Subject: Palletizing robot arm for our end-of-line range

Hello,

We build packing lines and sell them from a catalogue to small and medium food and drink plants. Our customers still stack cases by hand. We want a four-axis palletizing robot arm, supplied on its own stand with a hand for cardboard cases. We expect 200 a year. It is a middle-priced product.

The arm must carry 160 kg at its flange, hand included, because some customers will fit their own heavier hands. The flange must follow ISO 9409-1 with the 125 mm bolt circle. Our cases are 250 to 450 mm across and weigh up to 20 kg. Many arrive with their tops untaped. On the pallet, neighbours may stand no more than 30 mm apart.

Case centres lie 1.4 to 2.0 m from the middle of the stand, anywhere in a swing of at least 320 degrees. Undersides are set down 0.8 to 2.2 m above the floor. We need 8 cases a minute over a 120 degree swing.

Empty pallets run underneath the robot, on a conveyor 950 mm wide and 900 mm high with its load. The stand may take 1.9 by 1.2 m of floor, and everything together may weigh 2,100 kg. The sites have three-phase 200 V, 6.5 kVA for this machine, and air at 5 bar. The halls are dusty, 0 to 40 °C, and work two shifts.

If power or air fails, neither arm nor case may drop. If control is lost at full speed and load, the swing must be caught within 25 degrees past its range. Sooner or later an operator will drive the hand into a stack, and that mustn't wreck the arm.

Regards,
Purchasing, packing lines

---

### What the load asks of the arm

The hard case is 160 kg far out, not the 20 kg carton. I allow about 135 kg for upper arm, wrist and rods, and 130 kg for the lower arm. With the lower arm 75° forward, the elbow is 0.947 m ahead of the shoulder. The shoulder then holds 295 × 9.81 × 0.947 = 2,740 N m, plus about 600 for the lower arm itself: about 3,350 N m.

### Keeping motors off the elbow

| Choice | Taken | Rejected, and why |
|---|---|---|
| Elbow drive | Motor on the shoulder axis, with a 350 mm crank and a rod to the upper arm's tail | Motor at the elbow: its 96 kg of motor and reducer add 890 N m, so the shoulder needs over 4,100 |
| Level hand | Two rod parallelograms through a bell crank at the elbow | A tilt motor at the wrist: more weight far out, and one more driver |
| Swivel cables | Energy chain lying on its side in the base drum | Slip rings for twelve power cores; an outside loop that can snag |
| Case grip | Side clamp with a rake underneath | Suction: untaped tops lift off |

The links are 980 mm to the elbow and 1,230 mm to the wrist. The hand axis is 250 mm ahead of the wrist, and the shoulder 190 mm ahead of the swivel. With the jaw tips 0.8 m above the floor, the hand axis covers 1.13 to 2.33 m. At 2.2 m the near limit is 1.26 m.

### Four drives

The three main axes each have a 5.5 kW motor and a 129:1 cycloidal reducer. At 80 % efficiency they give 35 × 129 × 0.8 = 3,600 N m rated and 9,000 peak.

| Axis | Needs | Has |
|---|---|---|
| Swivel | About 1,800 kg m² at full reach (estimate) | 9,000 / 1,800 = 5 rad/s²; 139°/s |
| Lower arm | 3,350 N m holding | 3,600 rated, 9,000 peak |
| Upper arm | 195 kg × 9.81 × 1.23 = 2,350 N m, plus about 200 for the arm | The same |
| Hand | About 13 kg m² for 160 kg spread over 0.8 × 0.6 m | 315 N m peak, so 24 rad/s²; 285°/s |

The reducers' own bearings carry the shoulder links. On the swivel a double crossed-roller bearing carries everything. About 7 kN m of tilt puts 4 × 7,000 / (21 × 0.345) = 3.9 kN on the worst of the 21 M12 screws through its inner ring.

### Iron below the elbow, aluminium beyond

The upper arm is cast aluminium. In iron its 50 kg would become about 130, and the shoulder would need some 4,100 N m. The lower arm, crank and turret stay in ductile iron, since their weight sits near the shoulder.

At its worst angle the drive rod sees 9,000 / (0.35 × 0.545) = 47 kN. Its 58 × 32 mm section buckles at about 260 kN.

| Pieces | Material | Process |
|---|---|---|
| Base, turntable, motor flanges | Cast iron | Sand cast, milled |
| Turret, lower arm, crank, drive and rear rods | Ductile iron | Sand cast, milled |
| Upper arm, bell crank, wrist housing, front rod | Aluminium A356 | Sand cast, milled |
| Elbow and wrist shafts, rod pins | 42CrMo4 | Turned, ground |
| Stand | S235 tube and plate | Sawn, laser cut, welded; four seats milled afterwards |
| Connector box | DC01 sheet | Laser cut, bent, welded |
| Wrist box | 5052 sheet | Laser cut, bent, welded |
| Hand rails and carriages | 6063-T6 profile | Sawn, drilled |
| Rake | S235, S355 fingers | Sawn, laser cut, bent, welded |

At 200 a year, patterns pay and metal dies don't. Sand casting asks for 1.5° of draft, 3 mm of stock on machined faces, and openings through which the core sand comes out.

### A stand that lets pallets through

Four legs of 140 mm tube leave 1,080 mm between the foot plates and 1,037 mm under the beams. The feet cover 1,640 by 1,040 mm.

### When something goes wrong

**Runaway swing.** At full speed the arm holds ½ × 1,800 × 2.43² = 5.3 kJ. A striker under the turntable trips a switch 2° past the range, which applies the brakes. At 4° it pushes a slider into an aluminium tube. I estimate that the tube folds at 52 kN over 68 mm, so it takes 3.5 kJ. Slider friction and the motor brake must take the rest. Friction aside, the brake must close within about 0.04 s of the switch's trip, and its closing time isn't in the sum yet. If it is slower, the stop needs a tube that takes more. At the striker's 262 mm radius, 68 mm is 15°, so the arm stands 19° past its range.

**Collision.** Ten M8 screws clamp the levelling lever to the wrist with 181 kN between two bronze washers. At a friction of 0.08 to 0.12 and a 71 mm mean radius, it slips at 2,100 to 3,100 N m. The hand then tilts, and a setting pin levels it again. With nothing to report the slip, the robot would drive on with a tilted hand. So a sealed switch sits on the lever, with its plunger in a dimple in the clamp ring's rim. Within 2° of slip the rim pushes the plunger in, which cuts the current of the hand axis's brake, and the controller then stops the robot.

**Power loss.** Spring-applied brakes of 72 N m hold 72 × 129 = 9,300 N m at each main axis.

### A hand that is thin on one side

Only one jaw can carry the rake, because the other goes down beside cases already stacked. That jaw is four 10 mm plates side by side, each with a 10 mm pad, 26 mm over the screw heads. It is set to the case width and locked, and the rake's jaw does the opening and closing. The pads open to 510 mm and close to 210.

At 4 bar the 50 mm cylinder pulls 660 N. With a friction of 0.3 the pads on both sides together hold 396 N, twice the weight of a 20 kg case. The rake's six fingers reach about 60 mm under it. Rod locks hold the jaws and check valves hold the rake if air fails.

### Bought parts, cables and hoses

Motors, reducers, bearings, seals, cylinders, guides, valves, connectors and the chain are bought. On the base, each main motor's power connector has its own coding key, so no two can be crossed. The wrist lines run in a conduit, first inside the lower arm, then outside in clamps. The hand's hose and signal lead lie in a drum like a clock spring, which allows 440° of turn.

### Building and servicing it

1. Weld the stand and mill its seats.
2. Build the swivel drive on a bench and set its reducer true to the bearing with a dial gauge.
3. Lay the chain in the base, lower the drive in, then add the stop, turntable and turret.
4. Fit the lower arm; its screws are reached through the left cheek's empty bore. Then fit the crank, which is bolted through its reducer from the motor's side.
5. Hang the upper arm with its drive rod, then the wrist, the bell crank and the levelling rods. Each hub's bearing spacer is ground to its own measured gap.
6. Pull in the harness and add the hand.

Grease nipples serve the reducers, the slewing bearing and the main hubs. A 10 mm pin through both links sets the zero of each main axis.

### Check against the brief

| Target | Verdict |
|---|---|
| 160 kg at the flange | To be tested: the lower arm's motor holds an estimated 3,350 of its 3,600 N m at the worst angle |
| ISO 9409-1, 125 mm circle | Met as drawn: 160 mm flange, six M10 on 125 mm, 80 mm pilot, 10 mm dowel hole |
| Cases 250 to 450 mm, 20 kg | Width met: 210 to 510 mm; grip to be tested |
| Gap of 30 mm | To be tested: the jaw takes 26 mm, and the other 4 must cover placing errors and up to 3 of bending at its tip |
| 1.4 to 2.0 m out, 0.8 to 2.2 m up | Met: 1.26 to 2.33 m over those heights |
| Swing of 320° | Met: 360° |
| 8 cases a minute | Not shown: a 120° swing takes about 1.35 s at full torque and speed, but longer under the drives' power limit; to be worked out with that limit, then tested |
| Conveyor 950 × 900 mm | Met: 1,080 × 1,037 mm |
| Floor 1.9 × 1.2 m | Met: 1.64 × 1.04 m; above stand height the supply cables loop about 0.2 m past the feet |
| 2,100 kg | Not shown: an estimated 1,875 kg leaves 225 for the controller's cabinet, the overload joint and the new elbow stop, whose weights must be settled |
| 200 V, 6.5 kVA; 5 bar | Voltage and air met; power not shown: at full torque and speed the swivel alone peaks at 9,000 × 2.43 = 22 kW, so the drives' power limit, and the cycle time it allows, must be worked out before the draw is tested |
| No drop on power or air failure | To be tested |
| Swing caught within 25° | Not shown: the calculated 19° holds only if the brake closes in time; to be reckoned with its closing time, then tested |
| Survives a collision | Not yet for a sideways blow; otherwise to be tested |
| Dust, 0 to 40 °C, two shifts | To be tested; the lives of reducers and bearings are still to be calculated |
| Middle price | Not costed |

I accept only the last of these weak spots. The first stays open, the other two must change before release, and the model still lacks the overload joint and the new elbow stop:

- The lower arm has no balancer, so its motor has only 7 % in hand when holding full load fully forward. That rests on estimated weights: the pieces must be weighed, and if they use up the margin, the arm needs a balancer or a stronger motor.
- The collision clamp doesn't give way to a sideways blow. Every hand, a customer's own too, needs an overload joint under the flange that yields whichever way the hand is turned, without letting go, and stops the robot as well. What it must hold in work, where it yields, and its height and weight have yet to be worked out.
- Only the swivel has an overtravel switch. The shoulder axes rely on the controller's limits and rubber or polyurethane buffers, and the buffer for an over-opened elbow won't stop a full-speed run. In its place must come a stop that holds full speed and load with the motor still pushing, and the polyurethane buffers must be checked for the same run. The energy of that run, and the force that arm and rods can bear, have to be worked out first.
- The crush tube must be replaced after each hit.

design.py (build123d, millimetres) builds the pieces and their assembly, and ends with product, the parts list, where each made piece names the folder of its shop programs. Its other words: bodies: what moves as one, the first standing still; joins: how the copies of a body hold; joints: a tree, each at 0 in the pose drawn; stops: copies that meet at the end of a range; loops: pins that close a linkage; couples: gears, screws, belts and cables; followers: pushed along until they touch; cables: drawn only; order: each copy with the way it comes from, and how far; show: about six seconds of the product at work; stands: false if it is held, hung or bolted down; mounted: what a wall, door or bench holds; pushed: stays until it is moved on; yearly: how many are made in a year; spec: the ratings, loads, sizes and flows of such a product; drives: what moves each axis; tools: tool points with their payload; unit: two parts of one bought reducer or screw; tolerances: datums, sizes and fits that matter, by piece. Part 1 of 6:

FILE: design.py
"""Four-axis palletizing robot for 160 kg, on its gantry pedestal, with a side-clamp case hand."""

import math
from functools import cache
from typing import NamedTuple

from build123d import *


# ---------------------------------------------------------------- axes and pose
# The links are drawn from the side: X along the link, Z along its pivots, toward the robot's right.
STAND_H = 1200  # floor to the base's underside
SWIVEL_A, SWIVEL_HOME = 192, 270
SHOULDER = (190, 830)
LOWER_L, LOWER_A = 980, 110
UPPER_L, UPPER_A = 1230, -21
CRANK_L, CRANK_A = 350, 162
LUG_L, LUG_A = 320, 155  # rear levelling parallelogram
LEVER_L, LEVER_A = 350, 50  # front levelling parallelogram
WRIST_X = 250  # wrist pivot to the T axis
LEVEL_Z = 147  # plane of both levelling rods
JAW_STROKE, RAKE_STROKE = 150, 60

# ---------------------------------------------------------------- shop sizes
DRAFT, STOCK, LEAD_IN = 1.5, 3, 0.8
EDGE_BREAK = 0.4  # on the cut edges of pieces that are too large to tumble
SLIP, PILOT_PLAY = 0.02, 0.04  # taken off shafts and spigots
PRESS = 0.06  # off the seats of cups and plugs, and half of it off the rods' seats
DOWEL, DOWEL_PLAY, CLOCK_PLAY, SETTING_PIN = (10, 24), 0.05, 0.3, 10  # an axis is at its zero when the setting pin goes through both its links
PITCH = {3: 0.5, 4: 0.7, 5: 0.8, 6: 1, 8: 1.25, 10: 1.5, 12: 1.75, 16: 2, 20: 2.5}
CLEAR = {3: 3.4, 4: 4.5, 5: 5.5, 6: 6.6, 8: 9, 10: 11, 12: 13.5, 16: 17.5, 20: 22}
HEAD = {3: 5.5, 4: 7, 5: 8.5, 6: 10, 8: 13, 10: 16, 12: 18, 16: 24, 20: 30}  # ISO 4762
KEY = {3: 2.5, 4: 3, 5: 4, 6: 5, 8: 6, 10: 8, 12: 10, 16: 14, 20: 17}
X_UP, X_DOWN, Y_UP, Y_DOWN, UP, DOWN = (1, 0, 0), (-1, 0, 0), (0, 1, 0), (0, -1, 0), (0, 0, 1), (0, 0, -1)
ON_FLOOR = (Align.CENTER, Align.CENTER, Align.MIN)
HANGING = (Align.CENTER, Align.CENTER, Align.MAX)


# ---------------------------------------------------------------- catalogue units
class Reducer(NamedTuple):
    """A two-stage cycloidal reducer. z runs from its output face toward the motor."""
    output_d: float
    case_d: float
    flange_d: float
    flange: tuple  # z of the case flange's two faces
    spigot_end: float
    rear_d: float
    length: float
    circle: float
    bolts: int
    bolt: int
    pilot_d: float
    motor_face: float
    sleeve_d: float
    pinion_d: float
    ratio: int


class Motor(NamedTuple):
    """A servo motor with brake and absolute encoder. z runs from its mounting face toward the encoder."""
    square: float
    spigot_d: float
    circle: float
    bolt: int
    plate: float
    shaft_d: float
    shaft_l: float
    key: tuple  # width, height over the shaft
    rotor_d: float
    stator_end: float
    brake_end: float
    length: float
    encoder_d: float
    socket_d: float
    gear_screw: tuple
    brake_socket: tuple = ()  # x and diameter, where the brake has a plug of its own
    tie_circle: float = 0


MAIN = Reducer(310, 325, 370, (63, 101), 115, 250, 140, 345, 24, 12, 154, 170, 60, 44, 129)  # size 450
SMALL = Reducer(118, 136, 159, (24, 44), 58, 112, 65, 147, 16, 6, 32, 120, 24, 18, 105)  # size 42
MAIN_MOTOR = Motor(180, 114.3, 200, 12, 20, 42, 113, (12, 3), 110, 170, 220, 262, 120, 48, (10, 45), (46, 20), 146)
SMALL_MOTOR = Motor(80, 70, 90, 6, 8, 14, 30, (5, 2), 44, 85, 122, 155, 64, 16, (4, 30))
OUTPUT_CIRCLES, OUTPUT_STEPS, OUTPUT_PHASE = (250, 194), (9.6, 16), 10  # three groups of 7 M12 and 2 M16
OUTPUT_PLATE, PILOT_H = 28, 6
THROUGH_CIRCLE, THROUGH_STEP, THROUGH_SINK = 200, 16, 17  # the O reducer is bolted through from the motor's side by three groups of 4 M16
OUTPUT_DOWEL, CASE_DOWEL, CASE_DOWEL_L = (125, 70), (MAIN.circle / 2, 180), 60  # radius and angle
TOOL_SCREW_CIRCLE = 56
TAPER_ROLLER, CUP_BORE = (60, 95, 23), 82  # 32012
ROD_BEARING = (35, 72, 27)  # 3207-2RS
DRIVE_BEARING_W = 28  # the drive rod has spherical roller bearings BS2-2207 of the same diameters
SEAL_D, SEAL_W = 75, 8  # lip seal 75 x 95 x 8
SHAFT_NUT, PIN_NUT = (60, 2, 80, 11), (35, 1.5, 52, 8)  # KM12 and KM7: thread, pitch, outside, thickness
GLAND, GLAND_L, GLAND_NUT = (16, 1.5), 22, 22  # cable glands M16 x 1.5
CLINCH = {4: (5.4, 7.9), 5: (6.4, 8.7)}  # self-clinching nuts: hole and body
STANDOFF_D, STUD_L = {3: 4.2, 5: 7.1}, 12  # self-clinching standoffs, and M6 earth studs
FOAM_T, FOAM_GAP, LID_PLAY, PANEL_PLAY = 6, 4, 0.3, 1.2  # a lid's gasket, free and squeezed; the play of the wrist's lid and the base's panel over their boxes
CONDUIT_D, CLAMP_H, CLAMP_SPAN, CLAMP_FOOT = 34, 32, 60, 4


# ---------------------------------------------------------------- helpers
def polar(r, angle, about=(0, 0)):
    return about[0] + r * math.cos(math.radians(angle)), about[1] + r * math.sin(math.radians(angle))


def circle_of(d, count, z, start=0, about=(0, 0)):
    return [(*polar(d / 2, start + 360 * k / count, about), z) for k in range(count)]


def grid(xs, ys, zs):
    return [(x, y, z) for x in xs for y in ys for z in zs]


def both(v):
    return -v, v


def moved(place, points):
    return [tuple((place * Pos(*p)).position) for p in points]


def facing(at, up):
    return Plane(at, z_dir=up).location


def outline(corners):
    """A polygon of (x, y) or (x, y, corner radius), as a face that looks along +z."""
    with BuildSketch() as sketch:
        Polygon(*[c[:2] for c in corners], align=None)
        for x, y, r in (c for c in corners if len(c) == 3):
            fillet(sketch.vertices().sort_by_distance((x, y, 0))[0], r)
    face = sketch.face()
    return face if face.normal_at().Z > 0 else -face


def disc(d, at=(0, 0)):
    return Pos(*at) * Face(Wire.make_circle(d / 2))


def hull(*circles):
    """Circles (x, y, r), counterclockwise, with a taut band round them."""
    pairs = list(zip(circles, circles[1:] + circles[:1]))
    ways = [math.degrees(math.atan2(b[1] - a[1], b[0] - a[0]) - math.acos((a[2] - b[2]) / math.dist(a[:2], b[:2]))) for a, b in pairs]
    with BuildSketch() as sketch:
        with BuildLine():
            for (a, b), way, onward in zip(pairs, ways, ways[1:] + ways[:1]):
                Line(polar(a[2], way, a), polar(b[2], way, b))
                CenterArc(b[:2], b[2], way, (onward - way) % 360)
        make_face()
    return sketch.face()


def sector(inner, outer, start, end):
    """A part of a ring, counterclockwise from one angle to the other."""
    with BuildSketch() as sketch:
        with BuildLine():
            for r in (inner, outer):
                CenterArc((0, 0), r, start, end - start)
            for angle in (start, end):
                Line(polar(inner, angle), polar(outer, angle))
        make_face()
    return sketch.face()


def slab(face, low, high, parting, edge=0):
    """A face grown from the parting plane down to low and up to high, with draft and rounded edges."""
    halves = []
    for end in {low, high} - {parting}:
        way = 1 if end > parting else -1
        with BuildPart() as half:
            extrude(Pos(0, 0, parting) * face, abs(end - parting), dir=(0, 0, way))
            levels = half.faces().sort_by(Axis.Z)
            draft(levels[1:-1], Plane((0, 0, parting), z_dir=(0, 0, way)), DRAFT)
            if edge:
                fillet(half.edges().group_by(Axis.Z)[-1 if way > 0 else 0], edge)
        halves.append(half.part)
    return halves[0] + halves[1:] if halves[1:] else halves[0]


def drafted(d, high):
    """The diameter of a cast boss, high above its parting."""
    return round(d - 2 * abs(high) * math.tan(math.radians(DRAFT)), 1)


def prism(face, low, high):
    with BuildPart() as part:
        extrude(Pos(0, 0, low) * face, high - low, dir=UP)
    return part.part


def block(xs, ys, zs):
    return Solid.make_box(xs[1] - xs[0], ys[1] - ys[0], zs[1] - zs[0], Plane((xs[0], ys[0], zs[0])))


def turned(profile):
    """A profile of (radius, z) or (radius, z, corner radius), revolved about z."""
    with BuildPart() as part:
        revolve(Plane.XZ * outline(profile), Axis.Z)
    return part.part


def upright(profile):
    """A profile of (radius, y), revolved about y."""
    with BuildPart() as part:
        revolve(outline(profile), Axis.Y)
    return part.part


def tube(inside, outside, low, high):
    return turned([(inside / 2, low), (outside / 2, low), (outside / 2, high), (inside / 2, high)])


class Cut(NamedTuple):
    """A machined feature, at each of its points; up points out of the metal.
    face, spigot: the points lie on the finished face, and depth is the stock above it.
    back: the same for a face that looks away from the tool, behind a bore.
    lead: the lead-in alone, of a bore that is made from its other end.
    edge: the chamfer round a faced boss; depth is its size, and inner the angle about +x that is left out.
    flat: d wide along x, and inner long. For it and all others the points are the mouths.
    inner: the hole that is there already; for a sink, the diameter of its mouth; for a face, a spigot or a ring groove, what is left as it is.
    broken: a countersink breaks the edge of a mouth that stays open."""
    name: str
    kind: str
    up: tuple
    at: list
    d: float
    depth: float
    inner: float = 0
    broken: bool = False


def tap_drill(cut):
    """Diameter and full depth of the hole under a thread."""
    return round(cut.d - PITCH[cut.d], 1), cut.depth + 3 * PITCH[cut.d]


def spigot_radius(cut):
    return (cut.inner - PILOT_PLAY) / 2


def room_of(cut):
    """What one feature takes away, with its mouth at the origin."""
    r, h, lead = cut.d / 2, cut.depth, LEAD_IN
    if cut.kind == "flat":
        return block(both(r), both(cut.inner / 2), (-h, 0))
    if cut.kind == "back":
        return turned([(0, 0), (r, 0), (r, -h - 1), (0, -h - 1)])
    if cut.kind == "face":
        return tube(cut.inner, cut.d, 0, h + 1)
    if cut.kind == "spigot":
        s = spigot_radius(cut)
        return turned([(s, 0), (r, 0), (r, h + 1), (s - lead, h + 1), (s - lead, PILOT_H), (s, PILOT_H - lead)])
    if cut.kind == "ring":
        return tube(cut.inner, cut.d, -h, 0)
    if cut.kind == "tap":
        core, deep = tap_drill(cut)
        return turned([(0, 1), (r, 1), (r, -h), (core / 2, -h), (core / 2, -deep), (0, -deep - 0.18 * core)])
    if cut.kind == "blind":
        return turned([(0, 1), (r, 1), (r, -h), (0, -h - 0.6 * r)])
    if cut.kind == "seat":
        return turned([(0, 1), (r + lead, 1), (r + lead, 0), (r, -lead), (r, -h), (0, -h)])
    if cut.kind == "lead":
        return turned([(0, 0), (r + lead, 0), (r, -lead), (0, -lead)])
    if cut.kind == "edge":
        with BuildPart() as part:
            revolve(Rot(0, 0, cut.inner / 2 + 180 * (cut.up == DOWN)) * Plane.XZ.location * outline([(r - h - 1, 1), (r + 0.5, -h - 0.5), (r + 0.5, 1)]), Axis.Z, 360 - cut.inner)
        return part.part
    if cut.kind == "sink":
        return turned([(0, 0), (cut.inner / 2, 0), (r, r - cut.inner / 2), (r, -h), (0, -h)])
    over = 0 if cut.kind == "groove" else 1
    return turned([(0, over), (r, over), (r, -h), (0, -h)])


def machine(cuts):
    """Takes a list of features out of the part that is being built."""
    rooms = []
    for cut in cuts:
        room = room_of(cut)
        if cut.broken:
            room += turned([(0, 0), (cut.d / 2 + EDGE_BREAK, 0), (0, -cut.d / 2 - EDGE_BREAK)])
        rooms += [facing(at, cut.up) * room for at in cut.at]
    add(rooms, mode=Mode.SUBTRACT)


def rims(part, axis=Axis.Z):
    """The edges of a part's two outermost faces along an axis."""
    levels = part.faces().filter_by(axis).group_by(axis)
    return (levels[0] + levels[-1]).edges()


def ends_broken(bar, axis=Axis.Z):
    """A bar, tube or plate with the outer edges of both its ends along an axis broken."""
    with BuildPart() as part:
        add(bar)
        levels = part.faces().filter_by(axis).group_by(axis)
        chamfer([edge for end in levels[0] + levels[-1] for edge in end.outer_wire().edges()], EDGE_BREAK)
    return part.part


def threads(cuts):
    """The tapped holes of a list of features, as the shop lists them."""
    return [{"male": False, "d": c.d, "pitch": PITCH[c.d], "from": list(at), "to": list(Vector(at) - Vector(c.up) * c.depth)} for c in cuts if c.kind == "tap" for at in c.at]


def thread(d, pitch, start, end, male=True):
    return {"male": male, "d": d, "pitch": pitch, "from": list(start), "to": list(end)}


def fixture_holes(up, points, depth, d=8):
    """Holes by which a piece is screwed down on the mill"""
    return [Cut("fixture holes", "drill", up, points, d, depth, broken=True)]


def dowel_holes(up, points, tight=False, depth=0, d=DOWEL[0]):
    """A dowel is pressed into the tight hole of one piece, and slides in the other."""
    return Cut("dowel holes", "ream", up, points, d + DOWEL_PLAY * (not tight), depth or DOWEL[1] / 2 + (1 if tight else 4))


def clocking_hole(up, at, through=0):
    """Beside a pilot, a dowel only clocks the piece, and has room not to fight the pilot. The axis takes its zero from the setting holes."""
    return Cut("clocking hole", "drill" if through else "blind", up, [at], DOWEL[0] + CLOCK_PLAY, through or DOWEL[1] / 2 + 4)


def setting_hole(up, at, depth, d=SETTING_PIN):
    return Cut("setting hole", "ream", up, [at], d, depth, broken=True)


def radial_holes(name, kind, r, angles, heights, d, depth):
    """Holes from outside toward the z axis."""
    return [Cut(name, kind, (*polar(1, angle), 0), [(*polar(r, angle), z) for z in heights], d, depth) for angle in angles]


def seats(place, cuts, name, lift=0):
    """Where screws stand: on the mouths of the named feature, or lift above them."""
    return [place * facing(at, c.up) * Pos(0, 0, lift) for c in cuts if c.name == name for at in c.at]


def dowel_seats(place, cuts):
    return seats(place, cuts, "dowel holes", -DOWEL[1] / 2)


def nut_holes(name, up, points, size, t):
    """Holes in sheet, behind which clinch nuts are pressed in."""
    return Cut(name, "drill", up, points, CLINCH[size][0], t)


def nut_seats(place, cuts, name):
    return [place * facing(at, c.up) * Pos(0, 0, -c.depth) * Rot(180, 0, 0) for c in cuts if c.name == name for at in c.at]


def case_bolts(gear, z, about=(0, 0)):
    return circle_of(gear.circle, gear.bolts, z, 180 / gear.bolts, about)


def motor_bolts(motor, z):
    return circle_of(motor.circle, 4, z, 45)


def output_bolts(size, z):
    """The M12 or M16 holes in a main reducer's output flange."""
    k, count = (0, 7) if size == 12 else (1, 2)
    return [(*polar(OUTPUT_CIRCLES[k] / 2, OUTPUT_PHASE + group + OUTPUT_STEPS[k] * (i - (count - 1) / 2)), z) for group in (0, 120, 240) for i in range(count)]


def through_bolts(z):
    return [(*polar(THROUGH_CIRCLE / 2, OUTPUT_PHASE + group + THROUGH_STEP * (i - 1.5)), z) for group in (0, 120, 240) for i in range(4)]


def up_and_back(place):
    return [tuple(round(v) for v in Plane(place).z_dir * way) for way in (1, -1)]


def output_face(place, play=0):
    """Pilot, face and screw holes of a piece that is screwed, on flange sealant, to a main reducer standing at place. play is taken off the pilot."""
    up, back = up_and_back(place)
    return [
        Cut("top of the reducer pilot", "face", up, moved(place, [(0, 0, PILOT_H)]), MAIN.pilot_d + 16, STOCK),
        Cut("reducer face and pilot", "spigot", up, moved(place, [(0, 0, 0)]), MAIN.output_d + 12, PILOT_H, MAIN.pilot_d - play),
        *(Cut(f"M{size} output holes", "drill", up, moved(place, output_bolts(size, 0)), CLEAR[size], OUTPUT_PLATE + STOCK + 1) for size in (12, 16)),
        Cut("seat of the output screws", "face", back, moved(place, [(0, 0, -OUTPUT_PLATE)]), OUTPUT_CIRCLES[0] + 26, STOCK, OUTPUT_CIRCLES[1] - 34),
    ]


def output_ports(place, thick):
    """Its dowel hole, and the outlet by which old grease leaves when new grease is pumped in at the motor's end"""
    (up, back), mouth = up_and_back(place), moved(place, [(0, 0, -thick)])
    return [clocking_hole(up, *moved(place, [(*polar(*OUTPUT_DOWEL), 0)])), Cut("grease outlet", "tap", back, mouth, 8, 12), Cut("grease way", "drill", back, mouth, 4.5, thick + PILOT_H)]


def output_screws(place, size):
    return [place * facing(at, DOWN) for at in output_bolts(size, -OUTPUT_PLATE)]


def clamp_holes(clamps):
    return [(*polar(way * CLAMP_SPAN / 2, angle + 90, (x, y)), z) for x, y, z, angle in clamps for way in (-1, 1)]


class Tray(NamedTuple):
    """Sheet on z = 0, length by width over its flanges; flanges gives the height of each side that is bent up.
    clip: cut off the two corners at -x, where they lie in the bends of another piece."""
    length: float
    width: float
    t: float
    radius: float
    flanges: dict
    clip: float = 0


def folded(tray):
    outer = tray.radius + tray.t
    reach = {side: (tray.length if "x" in side else tray.width) / 2 - outer * (side in tray.flanges) for side in ("+x", "-x", "+y", "-y")}
    xs, ys = (-reach["-x"], reach["+x"]), (-reach["-y"], reach["+y"])
    with BuildPart() as part:
        add(block(xs, ys, (0, tray.t)))
        if tray.clip:
            chamfer(part.edges().filter_by(Axis.Z).group_by(Axis.X)[0], tray.clip)
        for side, high in tray.flanges.items():
            out = Vector(*(X_UP if "x" in side else Y_UP)) * (1 if "+" in side else -1)
            along, span = (Vector(Y_UP), ys) if "x" in side else (Vector(X_UP), xs)
            ends = Plane(out * reach[side] + along * span[0], x_dir=out, z_dir=out.cross(Vector(UP)))
            with BuildSketch(ends):
                with BuildLine():
                    CenterArc((0, outer), outer, -90, 90)
                    CenterArc((0, outer), tray.radius, -90, 90)
                    Polyline((outer, outer), (outer, high), (tray.radius, high), (tray.radius, outer))
                    Line((0, 0), (0, tray.t))
                make_face()
            extrude(amount=span[1] - span[0], dir=along)
    return part.part


def channel_ends(tray):
    """The axis along the bends of a tray that has two opposite flanges."""
    return Axis.X if "+y" in tray.flanges else Axis.Y


def dressed(tray):
    """Such a tray with the edges of its ends and of its flanges' tips broken."""
    with BuildPart() as part:
        add(folded(tray))
        chamfer({*rims(part, channel_ends(tray)), *part.edges().group_by(Axis.Z)[-1]}, EDGE_BREAK)
    return part.part


ELBOW = polar(LOWER_L, LOWER_A, SHOULDER)
WRIST = polar(UPPER_L, UPPER_A, ELBOW)
LUG = polar(LUG_L, LUG_A, SHOULDER)
TAIL = polar(CRANK_L, CRANK_A - UPPER_A)


# ================================================================ pedestal
STAND_L, STAND_W, STAND_TOP_T = 1500, 900, 25
TUBE, TUBE_WALL, TUBE_R = 140, 6, 12
LEG_X, LEG_Y = (STAND_L - TUBE) / 2, (STAND_W - TUBE) / 2
SHOE, SHOE_T, ANCHOR = 280, 20, 105
PAD_AT, SPOT_FACE, HATCH_D = 276, (290, 2), 290  # the base stands on four faces that are milled after welding; its grease outlet lies over the hatch
FRAME_H = STAND_H + SPOT_FACE[1] - STAND_TOP_T
LEG_L = FRAME_H - SHOE_T
BEAM_Z = FRAME_H - TUBE / 2
INNER_BEAM_X = 290
PANEL_H, PANEL_T, PANEL_X = 900, 3, 732
FOOT_BOLTS = [(sx * a, sy * b) for a, b in ((335, 230), (230, 335)) for sx in (-1, 1) for sy in (-1, 1)]
FOOT_DOWELS, FOOT_DOWEL, FOOT_DOWEL_DEEP = [(v, v) for v in both(290)], (16, 40), 17
STAND_TOP_FIXTURE = fixture_holes(UP, grid((-520, 0, 520), both(270), [STAND_TOP_T]), STAND_TOP_T)
STAND_TOP_CUTS = [Cut("base screws", "tap", UP, [(*p, STAND_TOP_T) for p in FOOT_BOLTS], 20, STAND_TOP_T)]
STAND_TOP_FACES = [Cut("faces for the base", "face", UP, grid(both(PAD_AT), both(PAD_AT), [STAND_H - FRAME_H]), *SPOT_FACE)]
STAND_TOP_JIG = [dowel_holes(UP, [(*p, STAND_H - FRAME_H) for p in FOOT_DOWELS], True, FOOT_DOWEL_DEEP + 1, FOOT_DOWEL[0])]
# The controller's cables are tied to a strip on the rear left leg. The other legs have its holes on their inner sides
TIE_STRIP, TIE_STRIP_Z, TIE_SCREW, TIE_X, TIE_PITCH = (200, 56, 4), 988, 22, 45, 25  # its x is measured from the leg's middle
LEG_JIG = [Cut("strip screws", "tap", X_DOWN, grid([-TUBE / 2], both(TIE_SCREW), [TIE_STRIP_Z - SHOE_T - LEG_L / 2]), 6, TUBE_WALL)]
TIE_STRIP_CUTS = [
    Cut("screw holes", "drill", UP, grid(both(TIE_SCREW), [0], [TIE_STRIP[2]]), CLEAR[6], TIE_STRIP[2]),
    Cut("tie holes", "drill", UP, grid([TIE_X + TIE_PITCH * k for k in range(4)], both(14), [TIE_STRIP[2]]), 6, TIE_STRIP[2]),
]
SHOE_CUTS = [Cut("anchor holes", "drill", UP, grid(both(ANCHOR), both(ANCHOR), [SHOE_T]), CLEAR[20], SHOE_T)]


def square_tube(length):
    with BuildPart() as part:
        with BuildSketch():
            RectangleRounded(TUBE, TUBE, TUBE_R)
            RectangleRounded(TUBE - 2 * TUBE_WALL, TUBE - 2 * TUBE_WALL, TUBE_R - TUBE_WALL, mode=Mode.SUBTRACT)
        extrude(amount=length / 2, both=True)
    return part.part


def make_pedestal_leg():
    with BuildPart() as part:
        add(ends_broken(square_tube(LEG_L)))
        machine(LEG_JIG)
    return part.part


def make_tie_strip():
    with BuildPart() as part:
        with BuildSketch(), Locations(((TIE_STRIP[0] - TUBE) / 2, 0)):
            RectangleRounded(*TIE_STRIP[:2], 4)
        extrude(amount=TIE_STRIP[2])
        machine(TIE_STRIP_CUTS)
    return part.part


def make_long_beam():
    return ends_broken(square_tube(STAND_L - 2 * TUBE))


def make_cross_beam():
    return ends_broken(square_tube(STAND_W - 2 * TUBE))


def pedestal_top_blank():
    with BuildPart() as part:
        with BuildSketch():
            RectangleRounded(STAND_L, STAND_W, TUBE_R)
            Circle(HATCH_D / 2, mode=Mode.SUBTRACT)
        extrude(amount=STAND_TOP_T)
    return part.part


def make_pedestal_top():
    with BuildPart() as part:
        add(pedestal_top_blank())
        chamfer(rims(part), EDGE_BREAK)
        machine(STAND_TOP_FIXTURE + STAND_TOP_CUTS + STAND_TOP_FACES + STAND_TOP_JIG)
    return part.part


def make_pedestal_foot():
    with BuildPart() as part:
        with BuildSketch():
            RectangleRounded(SHOE, SHOE, 15)
        extrude(amount=SHOE_T)
        machine(SHOE_CUTS)
    return part.part


def pedestal_panel_blank():
    with BuildPart() as part:
        Box(PANEL_H, STAND_W - 2 * TUBE, PANEL_T, align=ON_FLOOR)
    return part.part


def make_pedestal_panel():
    with BuildPart() as part:
        add(pedestal_panel_blank())
        chamfer(rims(part).group_by(Axis.X)[-1], EDGE_BREAK)  # the lower edge; the other three are welded
    return part.part


# ================================================================ base
FOOT_HALF, FOOT_CORNER, FOOT_Z, FOOT_GAP, FOOT_SEAT = 375, 100, (10, 50), 178, 44
DRUM_R, DRUM_WALL, LIP_R, LIP_Z, BASE_H = 343, 14, 351, 205, 228
FLOOR_Z, DECK_Z, DECK_BORE = 28, 196, 470
BOSS_HALF, FRONT_Y, REAR_Y = 160, -360, 347
WINDOW_HALF, WINDOW_Z = 120, (80, 185)
COVER_L, COVER_H, COVER_T, COVER_Z, COVER_SCREWS = 290, 156, 2, 134, (136, 62)
R_OUTPUT_Z, SETTING_PLAY = 45, 0.6  # the R reducer's output face, and the room in which its case and its output are set true
SLEW_D, SLEW_Z, SLEW_SPLIT, SLEW_CIRCLE = (304, 540), (222, 262), 424, 505  # double crossed-roller bearing
STOP_BLOCK, STOP_BLOCK_R, STOP_BLOCK_A, STOP_SCREW_X = (110, 32, 30), 308, 170, 35  # it stands low, and leaves the whole turn free
# The swivel's end stop, behind the neck: the striker pushes a slider along a greased bar, and 4 degrees past either end of the turn the slider meets an aluminium tube.
# That folds at 52 kN, above the drive's 34
STOP_BAR, STOP_BAR_AT, STOP_PLAY = 28, (258, 288), 0.4  # square; y and z of its axis
STOP_BED_R, STOP_BED_T, STOP_BED_HALF, STOP_BED_BACK = (273, LIP_R), 25, 52, 345
STOP_BED_SCREWS = [polar(330, 90 + side * angle) for side in both(1) for angle in (18, 26, 47)]
STOP_BED_DOWELS = [polar(315, 90 + angle) for angle in both(10)]
STOP_POST_X, STOP_POST_W, STOP_POST_T, STOP_POST_TOP = 175, 60, 25, 32  # its inner face; its top over the bar's axis
CRUSH_D, CRUSH_WALL, CRUSH_L, CRUSH_SEAT = 50, 2.5, 102, 5
SLIDER_W, SLIDER_T, SLIDER_RISE, SLIDER_PILOT = 64, 40, 7, 29
SLIDER_TRAVEL = STOP_POST_X + CRUSH_SEAT - CRUSH_L - SLIDER_T / 2
STOP_BAR_L = 2 * (STOP_POST_X + STOP_POST_T)
R_SETTING = (283, 8)  # radius and angle of the setting hole in the dog; at home the deck's lies under it
# The swivel's cables run in a chain that lies on its side on plastic glides: along the drum, through a U that rolls as the turret turns, and back round a sleeve.
CHAIN_R, CHAIN_T, CHAIN_WALL, CHAIN_TOP = (315, 203.5), 22, 3, 192
CHAIN_START, CHAIN_BEND, CHAIN_END, CHAIN_SCREWS = 130, 320, 136, (134, (70, 136))
GLIDE_R, GLIDE_T, GLIDE_GAP, GLIDE_SCREWS, DRAIN_CIRCLE = (190, 316), 6, 1, (222, (10, 80)), 430
# The battery's lead crosses the base in a groove in the floor, which the glides cover, and comes up in a niche behind the chain, where a clip holds it
DUCT_R, DUCT_W, DUCT_DEEP, DUCT_X, NICHE_Y, NICHE_W = 290, 12, 8, 40, -345, 32
CLIP_Z, CLIP_REACH, CLIP_T, BATTERY_LEAD_D = 66, 11, 1, 5
GLIDE_CUTS = [Cut("drain holes", "drill", UP, circle_of(DRAIN_CIRCLE, 8, GLIDE_T, 22.5)[:2], 10, GLIDE_T)]
GLIDE_JIG = [Cut("screw holes", "sink", UP, [(*polar(GLIDE_SCREWS[0], angle), GLIDE_T) for angle in GLIDE_SCREWS[1]], CLEAR[6], GLIDE_T, 14)]
GLIDES = [Rot(0, 0, 90 * k) * Pos(0, 0, FLOOR_Z) for k in range(4)]
EARTH_AT = (140, 134)  # x and z of the earth screw, which sits on bare metal
R_PLACE = Pos(0, 0, R_OUTPUT_Z)
STOP_PLACE = Rot(0, 0, STOP_BLOCK_A) * Pos(STOP_BLOCK_R, 0, BASE_H) * Rot(0, 0, 90)
WINDOW_SCREWS = (both(COVER_SCREWS[0]), [COVER_Z + z for z in both(COVER_SCREWS[1])])
BASE_CUTS = [
    Cut("foot pads", "flat", DOWN, grid(both(PAD_AT), both(PAD_AT), [-STOCK]), 200, STOCK, 200),
    output_face(R_PLACE)[-1],
    Cut("seat of the slewing bearing", "seat", UP, [(0, 0, BASE_H)], SLEW_D[1] + PILOT_PLAY, BASE_H - SLEW_Z[0], DECK_BORE - 10),
    *output_face(R_PLACE, SETTING_PLAY)[:-1],
    Cut("bearing screws", "tap", UP, circle_of(SLEW_CIRCLE, 24, SLEW_Z[0]), 12, SLEW_Z[0] - DECK_Z),
    Cut("stop block screws", "tap", UP, moved(STOP_PLACE, grid(both(STOP_SCREW_X), [0], [0])), 10, 18),
    Cut("stop bed screws", "tap", UP, [(*p, BASE_H) for p in STOP_BED_SCREWS], 12, 24),
    Cut("seats of the foot screws", "bore", UP, [(*p, FOOT_Z[1]) for p in FOOT_BOLTS], 36, FOOT_Z[1] - FOOT_SEAT),
    Cut("foot holes", "drill", UP, [(*p, FOOT_SEAT) for p in FOOT_BOLTS], CLEAR[20], FOOT_SEAT),
]
BASE_FIXTURE = fixture_holes(UP, circle_of(DRAIN_CIRCLE, 8, FLOOR_Z, 22.5), FLOOR_Z - FOOT_Z[0])  # they drain the floor
DECK_DOWEL_HOLES = [dowel_holes(UP, [(*p, BASE_H) for p in STOP_BED_DOWELS], True, FOOT_DOWEL_DEEP + 1, FOOT_DOWEL[0])]
BASE_JIG = [
    Cut("cover screws", "tap", Y_DOWN, grid(WINDOW_SCREWS[0], [FRONT_Y], WINDOW_SCREWS[1]), 5, 10),
    Cut("box screws", "tap", Y_UP, grid(WINDOW_SCREWS[0], [REAR_Y], WINDOW_SCREWS[1]), 6, 12),
    Cut("earth screw", "tap", Y_UP, [(EARTH_AT[0], REAR_Y, EARTH_AT[1])], 6, 12),
    Cut("glide screws", "tap", UP, [at for place in GLIDES for at in moved(place * Pos(0, 0, -GLIDE_T), GLIDE_JIG[0].at)], 6, FLOOR_Z - FOOT_Z[0]),
    *radial_holes("chain screws", "drill", DRUM_R, CHAIN_SCREWS[:1], CHAIN_SCREWS[1], CLEAR[6], DRUM_WALL + 1),
    *output_ports(R_PLACE, OUTPUT_PLATE + STOCK),
    dowel_holes(UP, [(*p, FOOT_Z[1]) for p in FOOT_DOWELS], False, FOOT_Z[1], FOOT_DOWEL[0]),
    setting_hole(UP, (*polar(R_SETTING[0], SWIVEL_HOME + R_SETTING[1]), BASE_H), BASE_H - DECK_Z),
    Cut("clip screw", "tap", Y_DOWN, [(DUCT_X + CLIP_REACH, FRONT_Y, CLIP_Z)], 5, NICHE_Y - FRONT_Y),
    *DECK_DOWEL_HOLES,
]


@cache
def base_skin():
    a, b = FOOT_HALF, FOOT_HALF - FOOT_CORNER
    with BuildSketch() as deck:
        Circle(LIP_R)
        with Locations((0, FRONT_Y / 2)):
            Rectangle(2 * BOSS_HALF, -FRONT_Y)
        with Locations((0, REAR_Y + 20)):
            Rectangle(2 * LIP_R, 40, mode=Mode.SUBTRACT)
    with BuildPart() as part:
        foot = outline([(*p, 20) for p in ((a, b), (b, a), (-b, a), (-a, b), (-a, -b), (-b, -a), (b, -a), (a, -b))])
        add(slab(foot, FOOT_Z[0], FOOT_Z[1], FOOT_Z[1]))
        g, p, q = FOOT_GAP, a - 2, b - 1
        with PolarLocations(0, 4):
            add(slab(outline([(g, g, 20), (p, g, 10), (p, q, 20), (q, p, 20), (g, p, 10)]), -STOCK, FOOT_Z[0], FOOT_Z[0]))
        add(prism(disc(2 * DRUM_R), FOOT_Z[1], LIP_Z))
        add(block(both(BOSS_HALF), (FRONT_Y, REAR_Y), (FOOT_Z[1], LIP_Z)))
        add(prism(deck.face(), LIP_Z, BASE_H))
        add(turned([(0, 0), (150, 0), (140, R_OUTPUT_Z - OUTPUT_PLATE - STOCK), (0, R_OUTPUT_Z - OUTPUT_PLATE - STOCK)]), mode=Mode.SUBTRACT)
    return part.part


@cache
def base_core():
    r, pad = DRUM_R - DRUM_WALL, R_OUTPUT_Z + STOCK
    pilot = R_OUTPUT_Z + PILOT_H + STOCK
    with BuildPart() as part:
        add(turned([(0, pilot), (80, pilot), (81, pad), (157, pad), (166, FLOOR_Z, 8), (r, FLOOR_Z, 12), (r, DECK_Z, 10),
                    (DECK_BORE / 2, DECK_Z), (DECK_BORE / 2 - 2, BASE_H + 40), (0, BASE_H + 40)]))
        window = outline([(x, z, 15) for x, z in ((-WINDOW_HALF, WINDOW_Z[0]), (WINDOW_HALF, WINDOW_Z[0]), (WINDOW_HALF, WINDOW_Z[1]), (-WINDOW_HALF, WINDOW_Z[1]))])
        extrude(Plane.XZ.offset(-REAR_Y) * window, REAR_Y - FRONT_Y)
        half = DUCT_W / 2
        with BuildSketch(Plane.XY.offset(FLOOR_Z - DUCT_DEEP)):
            add(sector(DUCT_R - half, DUCT_R + half, -90, 90))
            with Locations((DUCT_X - half, 0)):
                Rectangle(DUCT_R, 2 * r, align=(Align.MAX, Align.CENTER), mode=Mode.SUBTRACT)
            with Locations(*[(DUCT_X, y) for y in both((DUCT_R + r - half) / 2)]):
                Rectangle(DUCT_W, r - half - DUCT_R)
            with Locations(*[(DUCT_X + half, y) for y in both(DUCT_R)]):  # room for the lead's bends
                Circle(DUCT_W + 2)
        extrude(amount=DUCT_DEEP + 12)
        add(block((DUCT_X - half - 2, DUCT_X - half - 2 + NICHE_W), (NICHE_Y, -GLIDE_R[1]), (FLOOR_Z - DUCT_DEEP, WINDOW_Z[0] + 1)))
    return part.part


def make_base():
    with BuildPart() as part:
        add(base_skin())
        add(base_core(), mode=Mode.SUBTRACT)
        machine(BASE_FIXTURE + BASE_CUTS + BASE_JIG)
    return part.part


def make_chain_glide():
    with BuildPart() as part:
        extrude(sector(*GLIDE_R, GLIDE_GAP / 2, 90 - GLIDE_GAP / 2), GLIDE_T, dir=UP)
        machine(GLIDE_CUTS + GLIDE_JIG)
    return part.part


BOARD_L, BOARD_W, BOARD_T, BOARD_HOLES, BOARD_PLUG_X, STANDOFF_L = 110, 64, 1.6, (50, 27), 40, 8
CELL_AT, CELL_PEGS = (8, 12), ((-2.75, -6), (-49.23, 6))  # two AA holders
BOARD_SCREWS = grid(both(BOARD_HOLES[0]), both(BOARD_HOLES[1]), [COVER_T])
COVER_CUTS = [
    Cut("screw holes", "drill", UP, grid(both(COVER_SCREWS[0]), both(COVER_SCREWS[1]), [COVER_T]), CLEAR[5], COVER_T),
    Cut("standoff holes", "drill", UP, BOARD_SCREWS, STANDOFF_D[3], COVER_T),
]


def make_battery_cover():
    with BuildPart() as part:
        with BuildSketch():
            RectangleRounded(COVER_L, COVER_H, 6)
        extrude(amount=COVER_T)
        machine(COVER_CUTS)
    return part.part


def make_battery_board():
    with BuildPart() as part:
        with BuildSketch():
            RectangleRounded(BOARD_L, BOARD_W, 3)
            with GridLocations(2 * BOARD_HOLES[0], 2 * BOARD_HOLES[1], 2, 2):
                Circle(1.6, mode=Mode.SUBTRACT)
            with Locations(*[(CELL_AT[0], y) for y in both(CELL_AT[1])]), Locations(*CELL_PEGS):
                Circle(1.32, mode=Mode.SUBTRACT)
        extrude(amount=BOARD_T)
    return part.part


# The connector box lies with its front wall on z = 0; its y points down. It is a channel with two end walls welded in, and its panel closes on a gasket.
BOX_L, BOX_H, BOX_DEEP, BOX_T, BOX_Z = 410, 306, 106, 3, 208
BOX_RETURN, BOX_GASKET, PANEL_SCREWS = 30, 15, (22.5, 120)  # the end walls' flanges hold the standoffs that the panel is drawn against
BOX = Tray(BOX_L, BOX_H, BOX_T, 3, {"+y": BOX_DEEP, "-y": BOX_DEEP})
BOX_END = Tray(BOX_DEEP - BOX_T, BOX_H - 2 * BOX_T, BOX_T, 3, {"+x": BOX_RETURN}, BOX.radius)
BOX_PANEL = Tray(BOX_L, BOX_H + 2 * BOX_T + PANEL_PLAY, BOX_T, 3, {"+y": 90, "-y": 90})
PANEL_GAP, PANEL_Z, LID_SCREW_X, LID_SCREW_Z = BOX_DEEP + FOAM_GAP + BOX_T, BOX_Z - PANEL_PLAY / 2, 185, (40, 85)
SWITCH_Z, SWITCH_SCREWS, SWITCH_LEAD_X = 307, (-62, 15), -130
AIR_INLET, AIR_THREAD, PANEL_STUD = (-150, 200), (20, 1), (100, 240)
SOCKET_X, SOCKET_Z, SOCKET_CUTOUT, SOCKET_SCREWS = -105, 132, (86, 35), (51.5, 16)  # a size 16 B heavy-duty connector for the signals
POWER_X, POWER_THREAD, POWER_INSIDE = (135, 65, -5), (48, 1.5), 22  # a round connector for each main motor
POWER_KEYS = {"O": 110, "R": 0, "D": 80}  # the angle of each one's coding key
BOX_CUTS = [
    Cut("screw holes", "drill", UP, grid(WINDOW_SCREWS[0], [BOX_Z - z for z in WINDOW_SCREWS[1]], [BOX_T]), CLEAR[6], BOX_T),
    Cut("earth hole", "drill", UP, [(EARTH_AT[0], BOX_Z - EARTH_AT[1], BOX_T)], CLEAR[6], BOX_T),
    Cut("switch lead", "drill", DOWN, [(SWITCH_LEAD_X, BOX_Z - SWITCH_Z, 0)], GLAND[0] + 0.5, BOX_T),
    nut_holes("lid screws", Y_DOWN, grid(both(LID_SCREW_X), [-BOX_H / 2], LID_SCREW_Z), 5, BOX_T),
    nut_holes("switch screws", DOWN, grid([SWITCH_SCREWS[0]], [BOX_Z - SWITCH_Z + z for z in both(SWITCH_SCREWS[1])], [0]), 5, BOX_T),
]
BOX_END_CUTS = [Cut("standoff holes", "drill", X_UP, grid([BOX_END.length / 2], both(PANEL_SCREWS[1]), PANEL_SCREWS[:1]), STANDOFF_D[5], BOX_T)]
PANEL_CUTS = [
    Cut("screw holes", "drill", Y_UP, grid(both(LID_SCREW_X), [BOX_PANEL.width / 2], [PANEL_GAP - z for z in LID_SCREW_Z]), CLEAR[5], BOX_T),
    Cut("screw holes", "drill", DOWN, grid(both(BOX_L / 2 - PANEL_SCREWS[0]), [BOX_Z - PANEL_Z + y for y in both(PANEL_SCREWS[1])], [0]), CLEAR[5], BOX_T),
    Cut("air inlet", "drill", DOWN, [(AIR_INLET[0], AIR_INLET[1] - PANEL_Z, 0)], AIR_THREAD[0] + 0.5, BOX_T),
    Cut("power connectors", "drill", DOWN, grid(POWER_X, [SOCKET_Z - PANEL_Z], [0]), POWER_THREAD[0] + 0.5, BOX_T),
    Cut("earth stud", "drill", UP, [(PANEL_STUD[0], PANEL_STUD[1] - PANEL_Z, BOX_T)], 6, BOX_T),
    nut_holes("connector screws", DOWN, grid([SOCKET_X + s for s in both(SOCKET_SCREWS[0])], [SOCKET_Z - PANEL_Z + s for s in both(SOCKET_SCREWS[1])], [0]), 4, BOX_T),
]


def end_walls(box):
    """Where the end walls stand in a box: first the one at +x."""
    return [Rot(0, 0, angle) * Plane((box.length / 2, 0, (box.flanges["+y"] + box.t) / 2), x_dir=UP, z_dir=X_DOWN).location for angle in (0, 180)]


def make_connector_box():
    with BuildPart() as part:
        add(folded(BOX))
        with BuildSketch():
            with Locations((0, BOX_Z - sum(WINDOW_Z) / 2)):
                RectangleRounded(2 * WINDOW_HALF, WINDOW_Z[1] - WINDOW_Z[0], 15)
        extrude(amount=BOX_T, mode=Mode.SUBTRACT)
        machine(BOX_CUTS)
    return part.part


def make_connector_box_end():
    with BuildPart() as part:
        add(folded(BOX_END))
        machine(BOX_END_CUTS)
    return part.part


def make_connector_panel():
    with BuildPart() as part:
        add(dressed(BOX_PANEL))
        with BuildSketch():
            with Locations((SOCKET_X, SOCKET_Z - PANEL_Z)):
                RectangleRounded(*SOCKET_CUTOUT, 3)
        extrude(amount=BOX_T, mode=Mode.SUBTRACT)
        machine(PANEL_CUTS)
    return part.part


STOP_BLOCK_JIG = [Cut("screw holes", "drill", UP, grid(both(STOP_SCREW_X), [0], [STOP_BLOCK[2]]), CLEAR[10], STOP_BLOCK[2])]
STOP_BED_CUTS = [Cut("screw holes", "drill", UP, [(*p, STOP_BED_T) for p in STOP_BED_SCREWS], CLEAR[12], STOP_BED_T), dowel_holes(UP, [(*p, STOP_BED_T) for p in STOP_BED_DOWELS], False, STOP_BED_T, FOOT_DOWEL[0])]
STOP_POST_CUTS = [Cut("tube seat", "bore", UP, [(0, 0, STOP_POST_T)], CRUSH_D + 0.2, CRUSH_SEAT, STOP_BAR - 2)]
STOP_POST_JIG = [Cut("set screw", "tap", Y_UP, [(0, STOP_POST_TOP, (STOP_POST_T - CRUSH_SEAT) / 2)], 6, STOP_POST_TOP - STOP_BAR / 2 - STOP_PLAY)]
SLIDER_JIG = [Cut("pilot for the broach", "drill", UP, [(0, 0, SLIDER_T / 2)], SLIDER_PILOT, SLIDER_T)]
CRUSH_JIG = radial_holes("holes that start the first fold", "drill", CRUSH_D / 2, range(0, 360, 90), [CRUSH_L / 2 - CRUSH_SEAT - 10], 8, CRUSH_WALL + 1)


def make_stop_block():
    with BuildPart() as part:
        Box(*STOP_BLOCK, align=ON_FLOOR)
        machine(STOP_BLOCK_JIG)
    return part.part


def stop_bed_blank():
    with BuildPart() as part:
        with BuildSketch():
            add(sector(*STOP_BED_R, 90 - STOP_BED_HALF, 90 + STOP_BED_HALF))
            with Locations((0, STOP_BED_BACK + 20)):
                Rectangle(2 * LIP_R, 40, mode=Mode.SUBTRACT)
        extrude(amount=STOP_BED_T)
    return part.part


def make_stop_bed():
    with BuildPart() as part:
        add(ends_broken(stop_bed_blank()))
        machine(STOP_BED_CUTS)
    return part.part


def make_stop_post():
    """Its origin is on the bar's axis, and its y is up. It is welded to the bed all round, and the bar lies on the floor of its hole."""
    half, foot = STOP_POST_W / 2, BASE_H + STOP_BED_T - STOP_BAR_AT[1]
    with BuildPart() as part:
        with BuildSketch():
            add(outline([(-half, foot), (half, foot), (half, STOP_POST_TOP, 10), (-half, STOP_POST_TOP, 10)]))
            with Locations((0, STOP_PLAY / 2)):
                Rectangle(STOP_BAR + STOP_PLAY, STOP_BAR + STOP_PLAY, mode=Mode.SUBTRACT)
        extrude(amount=STOP_POST_T)
        machine(STOP_POST_CUTS + STOP_POST_JIG)
    return part.part


def stop_bar_blank():
    with BuildPart() as part:
        Box(STOP_BAR_L, STOP_BAR, STOP_BAR)
    return part.part


def make_stop_bar():
    return ends_broken(stop_bar_blank(), Axis.X)


def make_stop_slider():
    """Its origin is on the bar's axis, and its y is up."""
    with BuildPart() as part:
        with BuildSketch():
            with Locations((0, SLIDER_RISE)):
                Rectangle(SLIDER_W, SLIDER_W)
            Rectangle(STOP_BAR + STOP_PLAY, STOP_BAR + STOP_PLAY, mode=Mode.SUBTRACT)
        extrude(amount=SLIDER_T / 2, both=True)
        machine(SLIDER_JIG)
    return part.part


def make_crush_tube():
    with BuildPart() as part:
        add(tube(CRUSH_D - 2 * CRUSH_WALL, CRUSH_D, *both(CRUSH_L / 2)))
        machine(CRUSH_JIG)
    return part.part


# ================================================================ the three main drives
# The motor flange is drawn in its reducer's frame.
FLANGE_TOP, FLANGE_STEP_D, FLANGE_NOSE_D, FLANGE_ROOM = 133, 304, 256, 146
O_RING = (130, 3)  # under the motor
GREASE_PORT, VENT_PORT = circle_of(232, 2, MAIN.motor_face, 290)

# The reducer's pilot and the motor's are bored in one clamping, as they alone centre the input gear.
FLANGE_CUTS = [
    Cut("reducer face", "face", DOWN, [(0, 0, MAIN.flange[1])], MAIN.flange_d + 6, STOCK, MAIN.case_d - 16),
    Cut("reducer pilot", "seat", DOWN, [(0, 0, MAIN.flange[1])], MAIN.case_d + PILOT_PLAY, MAIN.spigot_end - MAIN.flange[1] + 1, FLANGE_NOSE_D - 10),
    Cut("motor pilot", "seat", DOWN, [(0, 0, FLANGE_ROOM)], MAIN_MOTOR.spigot_d + PILOT_PLAY, MAIN.motor_face - FLANGE_ROOM + 1, 100),
    Cut("screw face and step", "spigot", UP, [(0, 0, FLANGE_TOP)], MAIN.flange_d + 6, PILOT_H, FLANGE_STEP_D),
    Cut("motor face", "face", UP, [(0, 0, MAIN.motor_face)], FLANGE_NOSE_D + 20, STOCK, 90),
    Cut("motor pilot", "lead", UP, [(0, 0, MAIN.motor_face)], MAIN_MOTOR.spigot_d + PILOT_PLAY, LEAD_IN),
    Cut("O-ring groove", "ring", UP, [(0, 0, MAIN.motor_face)], O_RING[0] + 7, 2.3, O_RING[0] - 1),
    Cut("motor screws", "tap", UP, motor_bolts(MAIN_MOTOR, MAIN.motor_face), 12, MAIN.motor_face - FLANGE_ROOM),
]
FLANGE_JIG = [
    Cut("case holes", "drill", UP, case_bolts(MAIN, FLANGE_TOP), CLEAR[12], FLANGE_TOP - MAIN.flange[1]),
    Cut("grease port", "tap", UP, [GREASE_PORT], 6, 10),
    Cut("vent", "tap", UP, [VENT_PORT], 8, 12),
    Cut("grease ways", "drill", UP, [GREASE_PORT, VENT_PORT], 4.5, MAIN.motor_face - FLANGE_ROOM),
    clocking_hole(UP, (*polar(*CASE_DOWEL), FLANGE_TOP), FLANGE_TOP - MAIN.flange[1]),
]


@cache
def motor_flange_skin():
    low, r, step, top = MAIN.flange[1] - STOCK, MAIN.flange_d / 2, FLANGE_STEP_D / 2, MAIN.motor_face + STOCK
    nose = FLANGE_NOSE_D / 2
    return turned([(0, low), (r + 0.5, low), (r - 0.5, FLANGE_TOP + STOCK), (step + 4, FLANGE_TOP + STOCK, 2), (step + 3, FLANGE_TOP + PILOT_H), (step - 7, FLANGE_TOP + PILOT_H, 3),
                   (step - 8, FLANGE_TOP + 17, 4), (nose + 6, FLANGE_TOP + 26, 4), (nose, top), (0, top)])


@cache
def motor_flange_core():
    low, recess, nose, seat = MAIN.flange[1] - STOCK, MAIN.spigot_end + 1 - STOCK, MAIN.rear_d / 2 + 3, MAIN.case_d / 2 - STOCK
    return turned([(0, low - 30), (seat - 1, low - 30), (seat, low), (seat - 1, recess, 3), (nose + 3, recess, 3), (nose, FLANGE_ROOM, 6), (54, FLANGE_ROOM),
                   (52, MAIN.motor_face + 35), (0, MAIN.motor_face + 35)])


def make_motor_flange():
    with BuildPart() as part:
        add(motor_flange_skin())
        add(motor_flange_core(), mode=Mode.SUBTRACT)
        machine(FLANGE_CUTS + FLANGE_JIG)
    return part.part


# The slewing bearing alone carries the turret. The R reducer has no main bearings, and its case may float 1 mm along the axis. No chain of pilots centres it:
# the torque ring is pressed into the bearing's turning ring, and the case is shifted under it until it runs true within 0.02 on a dial gauge, and screwed tight.
# In the base, the output is left loose for a turn each way, in which the discs centre it, and is tightened last.
RING_OUTSIDE, SLEW_RECESS, RING_PRESS, CASE_FLOAT = 380, (374, 5), 0.04, 1
RING_BORE, RING_SPIGOT = FLANGE_STEP_D + SETTING_PLAY, SLEW_RECESS[0] + RING_PRESS
RING_Z = (R_OUTPUT_Z + FLANGE_TOP, SLEW_Z[0] + SLEW_RECESS[1])
RING_WINDOW = (116, 25)  # for the cables, on the side -y
RING_SCREWS = [p for p in circle_of(MAIN.circle, 24, RING_Z[1]) if abs(p[0]) > RING_WINDOW[0] / 2 or p[1] > 0]
SLEEVE_T, SLEEVE_Z, SLEEVE_SEAM, SLEEVE_SCREW_Z = 2, (36, 220), (45, 0.5), 212  # the seam: where it lies and how wide it is, in degrees
SLEEVE_NOTCH, SLEEVE_NOTCH_Z = (250, 290), 200  # in front of the window
SLEEVE_SCREWS, CHAIN_END_SCREWS = (22.5, 67.5, 127.5, 187.5, 232.5), (307.5, 322.5)  # the last two also hold the chain's moving end
RING_FIXTURE = fixture_holes(UP, circle_of(MAIN.circle, 6, RING_Z[1]), RING_Z[1] - RING_Z[0])
RING_CUTS = [
    Cut("pilot bore", "seat", UP, [(0, 0, RING_Z[1])], RING_BORE, RING_Z[1] - RING_Z[0] + 0.8, FLANGE_STEP_D - 8),
    Cut("pilot bore", "lead", DOWN, [(0, 0, RING_Z[0])], RING_BORE, LEAD_IN),
    Cut("case screws", "tap", DOWN, case_bolts(MAIN, RING_Z[0]), 12, 24),
    Cut("bearing pilot", "spigot", UP, [(0, 0, RING_Z[1] - PILOT_H)], RING_OUTSIDE + 6, PILOT_H, RING_SPIGOT + PILOT_PLAY),
    Cut("cable window", "flat", UP, [(0, 8 - MAIN.circle / 2, RING_Z[1])], *RING_WINDOW, 64),
]
RING_JIG = [
    Cut("turntable screws", "tap", UP, RING_SCREWS, 12, 27),
    *radial_holes("sleeve screws", "tap", RING_OUTSIDE / 2, SLEEVE_SCREWS + CHAIN_END_SCREWS, [SLEEVE_SCREW_Z], 6, 12),
    dowel_holes(DOWN, [(*polar(CASE_DOWEL[0], CASE_DOWEL[1] - 90), RING_Z[0])], True),
]
SLEEVE_CUTS = radial_holes("screw holes", "drill", RING_OUTSIDE / 2 + SLEEVE_T, SLEEVE_SCREWS + CHAIN_END_SCREWS, [SLEEVE_SCREW_Z], CLEAR[6], SLEEVE_T + 1)


def make_torque_ring():
    with BuildPart() as part:
        add(tube(FLANGE_STEP_D - 8, RING_OUTSIDE, *RING_Z))
        machine(RING_FIXTURE + RING_CUTS + RING_JIG)
    return part.part


def make_chain_sleeve():
    seam, gap = SLEEVE_SEAM
    with BuildPart() as part:
        add(prism(sector(RING_OUTSIDE / 2, RING_OUTSIDE / 2 + SLEEVE_T, seam + gap / 2, seam + 360 - gap / 2), *SLEEVE_Z))
        add(prism(sector(RING_OUTSIDE / 2 - 1, RING_OUTSIDE / 2 + SLEEVE_T + 1, *SLEEVE_NOTCH), SLEEVE_NOTCH_Z, SLEEVE_Z[1]), mode=Mode.SUBTRACT)
        machine(SLEEVE_CUTS)
    return part.part


# One comb grips the swivel's cables in the torque ring's window, and one in the fan plate's
COMB_T, COMB_R, COMB_GRIP, LANE_Z, COMB_FLOOR = 10, 168, 0.5, 212, 6


class Lane(NamedTuple):
    """Leads of one kind: their slot in the comb, and their room between two dividers of the chain."""
    across: float
    d: float
    count: int
    in_comb: int  # how many lie abreast
    in_chain: int
    z: float


# The power cores of O, R and D; the three brakes' cable; the four encoders' cables; T power and the hand's signals; air.
# In the chain, 16 x 152 inside, they stand 126 high: that leaves 12 for six dividers and a tenth of play. Its bend is 7.5 diameters of a core.
LANES = [Lane(-46, 7.5, 4, 2, 1, 54), Lane(-27, 7.5, 4, 2, 1, 89), Lane(-8, 7.5, 4, 2, 1, 124), Lane(7, 7, 1, 1, 1, 146), Lane(21, 6, 4, 2, 2, 158), Lane(35, 7, 2, 1, 2, 171), Lane(48, 10, 1, 1, 1, 183)]


def make_cable_comb():
    wide, high = RING_WINDOW
    with BuildPart() as part:
        with BuildSketch():
            with Locations((0, RING_Z[1] - LANE_Z - high / 2)):
                Rectangle(wide, high)
            for lane in LANES:
                with Locations((lane.across, high - COMB_FLOOR)):
                    RectangleRounded(lane.in_comb * lane.d - COMB_GRIP, 2 * high, lane.d / 2 - COMB_GRIP, mode=Mode.SUBTRACT)
        extrude(amount=COMB_T)
    return part.part


# ================================================================ turntable
NECK_R, SKIRT_R, TABLE_R, TABLE_WALL = 207, 289, 324, 15
NECK_Z, SKIRT_Z, TABLE_Z = 264, 365, (452, 481)
NECK_FLANGE_Z, NECK_BORE, TABLE_PILOT = 293, 270, 550
TABLE_CIRCLE, TABLE_SCREWS, TABLE_PHASE = 610, 20, 9
TABLE_DOWEL = (TABLE_CIRCLE / 2, 0)
DOG_R, DOG_T, DOG_A, DOG_HALF, DOG_SCREWS, DOG_DOWELS = (226, 293), 25, 4, 14, (243, 10), (273, 11)
STRIKER_R, STRIKER_D, STRIKER_L, STRIKER_DROP = 262, 40, 48, 25  # it hangs under the turret's front, stands through the dog and is welded from above
DOG_DOWEL_D = 12  # two hardened dowels carry the stop's force into the skirt
DOG_HOLES, DOG_DOWEL_HOLES = ([polar(r, a) for a in both(angle)] for r, angle in (DOG_SCREWS, DOG_DOWELS))
NECK_VENTS, NECK_VENT_Z, NECK_VENT_D = range(150, 295, 12), 315, 25  # the fan's air leaves by them, after it has passed the R motor
NECK_PORT_A, NECK_PORT_R, NECK_PORT_Z = 200, (191.3, 208.7), 348  # a hose leads from this grease nipple to the R reducer
TURNTABLE_FIXTURE = fixture_holes(DOWN, circle_of(2 * 238, 6, SKIRT_Z, 34), 22)  # they drain the skirt
TURNTABLE_CUTS = [
    Cut("top face", "face", UP, [(0, 0, TABLE_Z[1])], 2 * TABLE_R + 6, STOCK, TABLE_PILOT - 20),
    Cut("turret pilot", "seat", UP, [(0, 0, TABLE_Z[1])], TABLE_PILOT, PILOT_H + 2, TABLE_PILOT - 20),
    Cut("seat of the bearing screws", "face", UP, [(0, 0, NECK_FLANGE_Z)], MAIN.circle + 24, STOCK, NECK_BORE - 10),
    Cut("bearing screw holes", "drill", UP, [(x, y, NECK_FLANGE_Z) for x, y, _ in RING_SCREWS], CLEAR[12], NECK_FLANGE_Z - NECK_Z + STOCK + 1),
    Cut("turret screw holes", "drill", UP, circle_of(TABLE_CIRCLE, TABLE_SCREWS, TABLE_Z[1], TABLE_PHASE), CLEAR[12], TABLE_Z[1] - TABLE_Z[0] + STOCK + 1),
    Cut("end of the bearing pilot", "face", DOWN, [(0, 0, NECK_Z - PILOT_H)], SLEW_D[0] + 16, STOCK, NECK_BORE - 10),
    Cut("bearing face and pilot", "spigot", DOWN, [(0, 0, NECK_Z)], 2 * NECK_R + 6, PILOT_H, SLEW_D[0]),
    Cut("seats of the turret screws", "face", DOWN, circle_of(TABLE_CIRCLE, TABLE_SCREWS, TABLE_Z[0], TABLE_PHASE), 22, 2),
    Cut("dog screws", "tap", DOWN, moved(Rot(0, 0, DOG_A), [(*p, SKIRT_Z) for p in DOG_HOLES]), 12, 22),
]
TABLE_DOWEL_HOLE = [dowel_holes(UP, [(*polar(*TABLE_DOWEL), TABLE_Z[1])], True)]
SKIRT_DOWEL_HOLES = [dowel_holes(DOWN, moved(Rot(0, 0, DOG_A), [(*p, SKIRT_Z) for p in DOG_DOWEL_HOLES]), True, d=DOG_DOWEL_D - PRESS / 2)]
TURNTABLE_JIG = [
    *TABLE_DOWEL_HOLE, *SKIRT_DOWEL_HOLES,
    *radial_holes("air outlets", "drill", NECK_R + 1, NECK_VENTS, [NECK_VENT_Z], NECK_VENT_D, TABLE_WALL + 5),
    *radial_holes("grease port", "tap", NECK_PORT_R[1], [NECK_PORT_A], [NECK_PORT_Z], 6, TABLE_WALL + 3),
    *radial_holes("accessory hole", "tap", SKIRT_R, [93], [436], 8, TABLE_WALL + 3),
]


@cache
def turntable_skin():
    low, pilot, top = NECK_Z - STOCK, NECK_Z - PILOT_H - STOCK, TABLE_Z[1] + STOCK
    return turned([(0, pilot), (SLEW_D[0] / 2 + 3, pilot), (SLEW_D[0] / 2 + 4, low), (NECK_R - 3, low), (NECK_R - 2, NECK_FLANGE_Z), (NECK_R, NECK_FLANGE_Z + 2),
                   (NECK_R + 2, SKIRT_Z, 6), (SKIRT_R - 2, SKIRT_Z, 3), (SKIRT_R + 0.5, TABLE_Z[0] - 2, 3), (TABLE_R - 1, TABLE_Z[0] - 2), (TABLE_R, top), (0, top)])
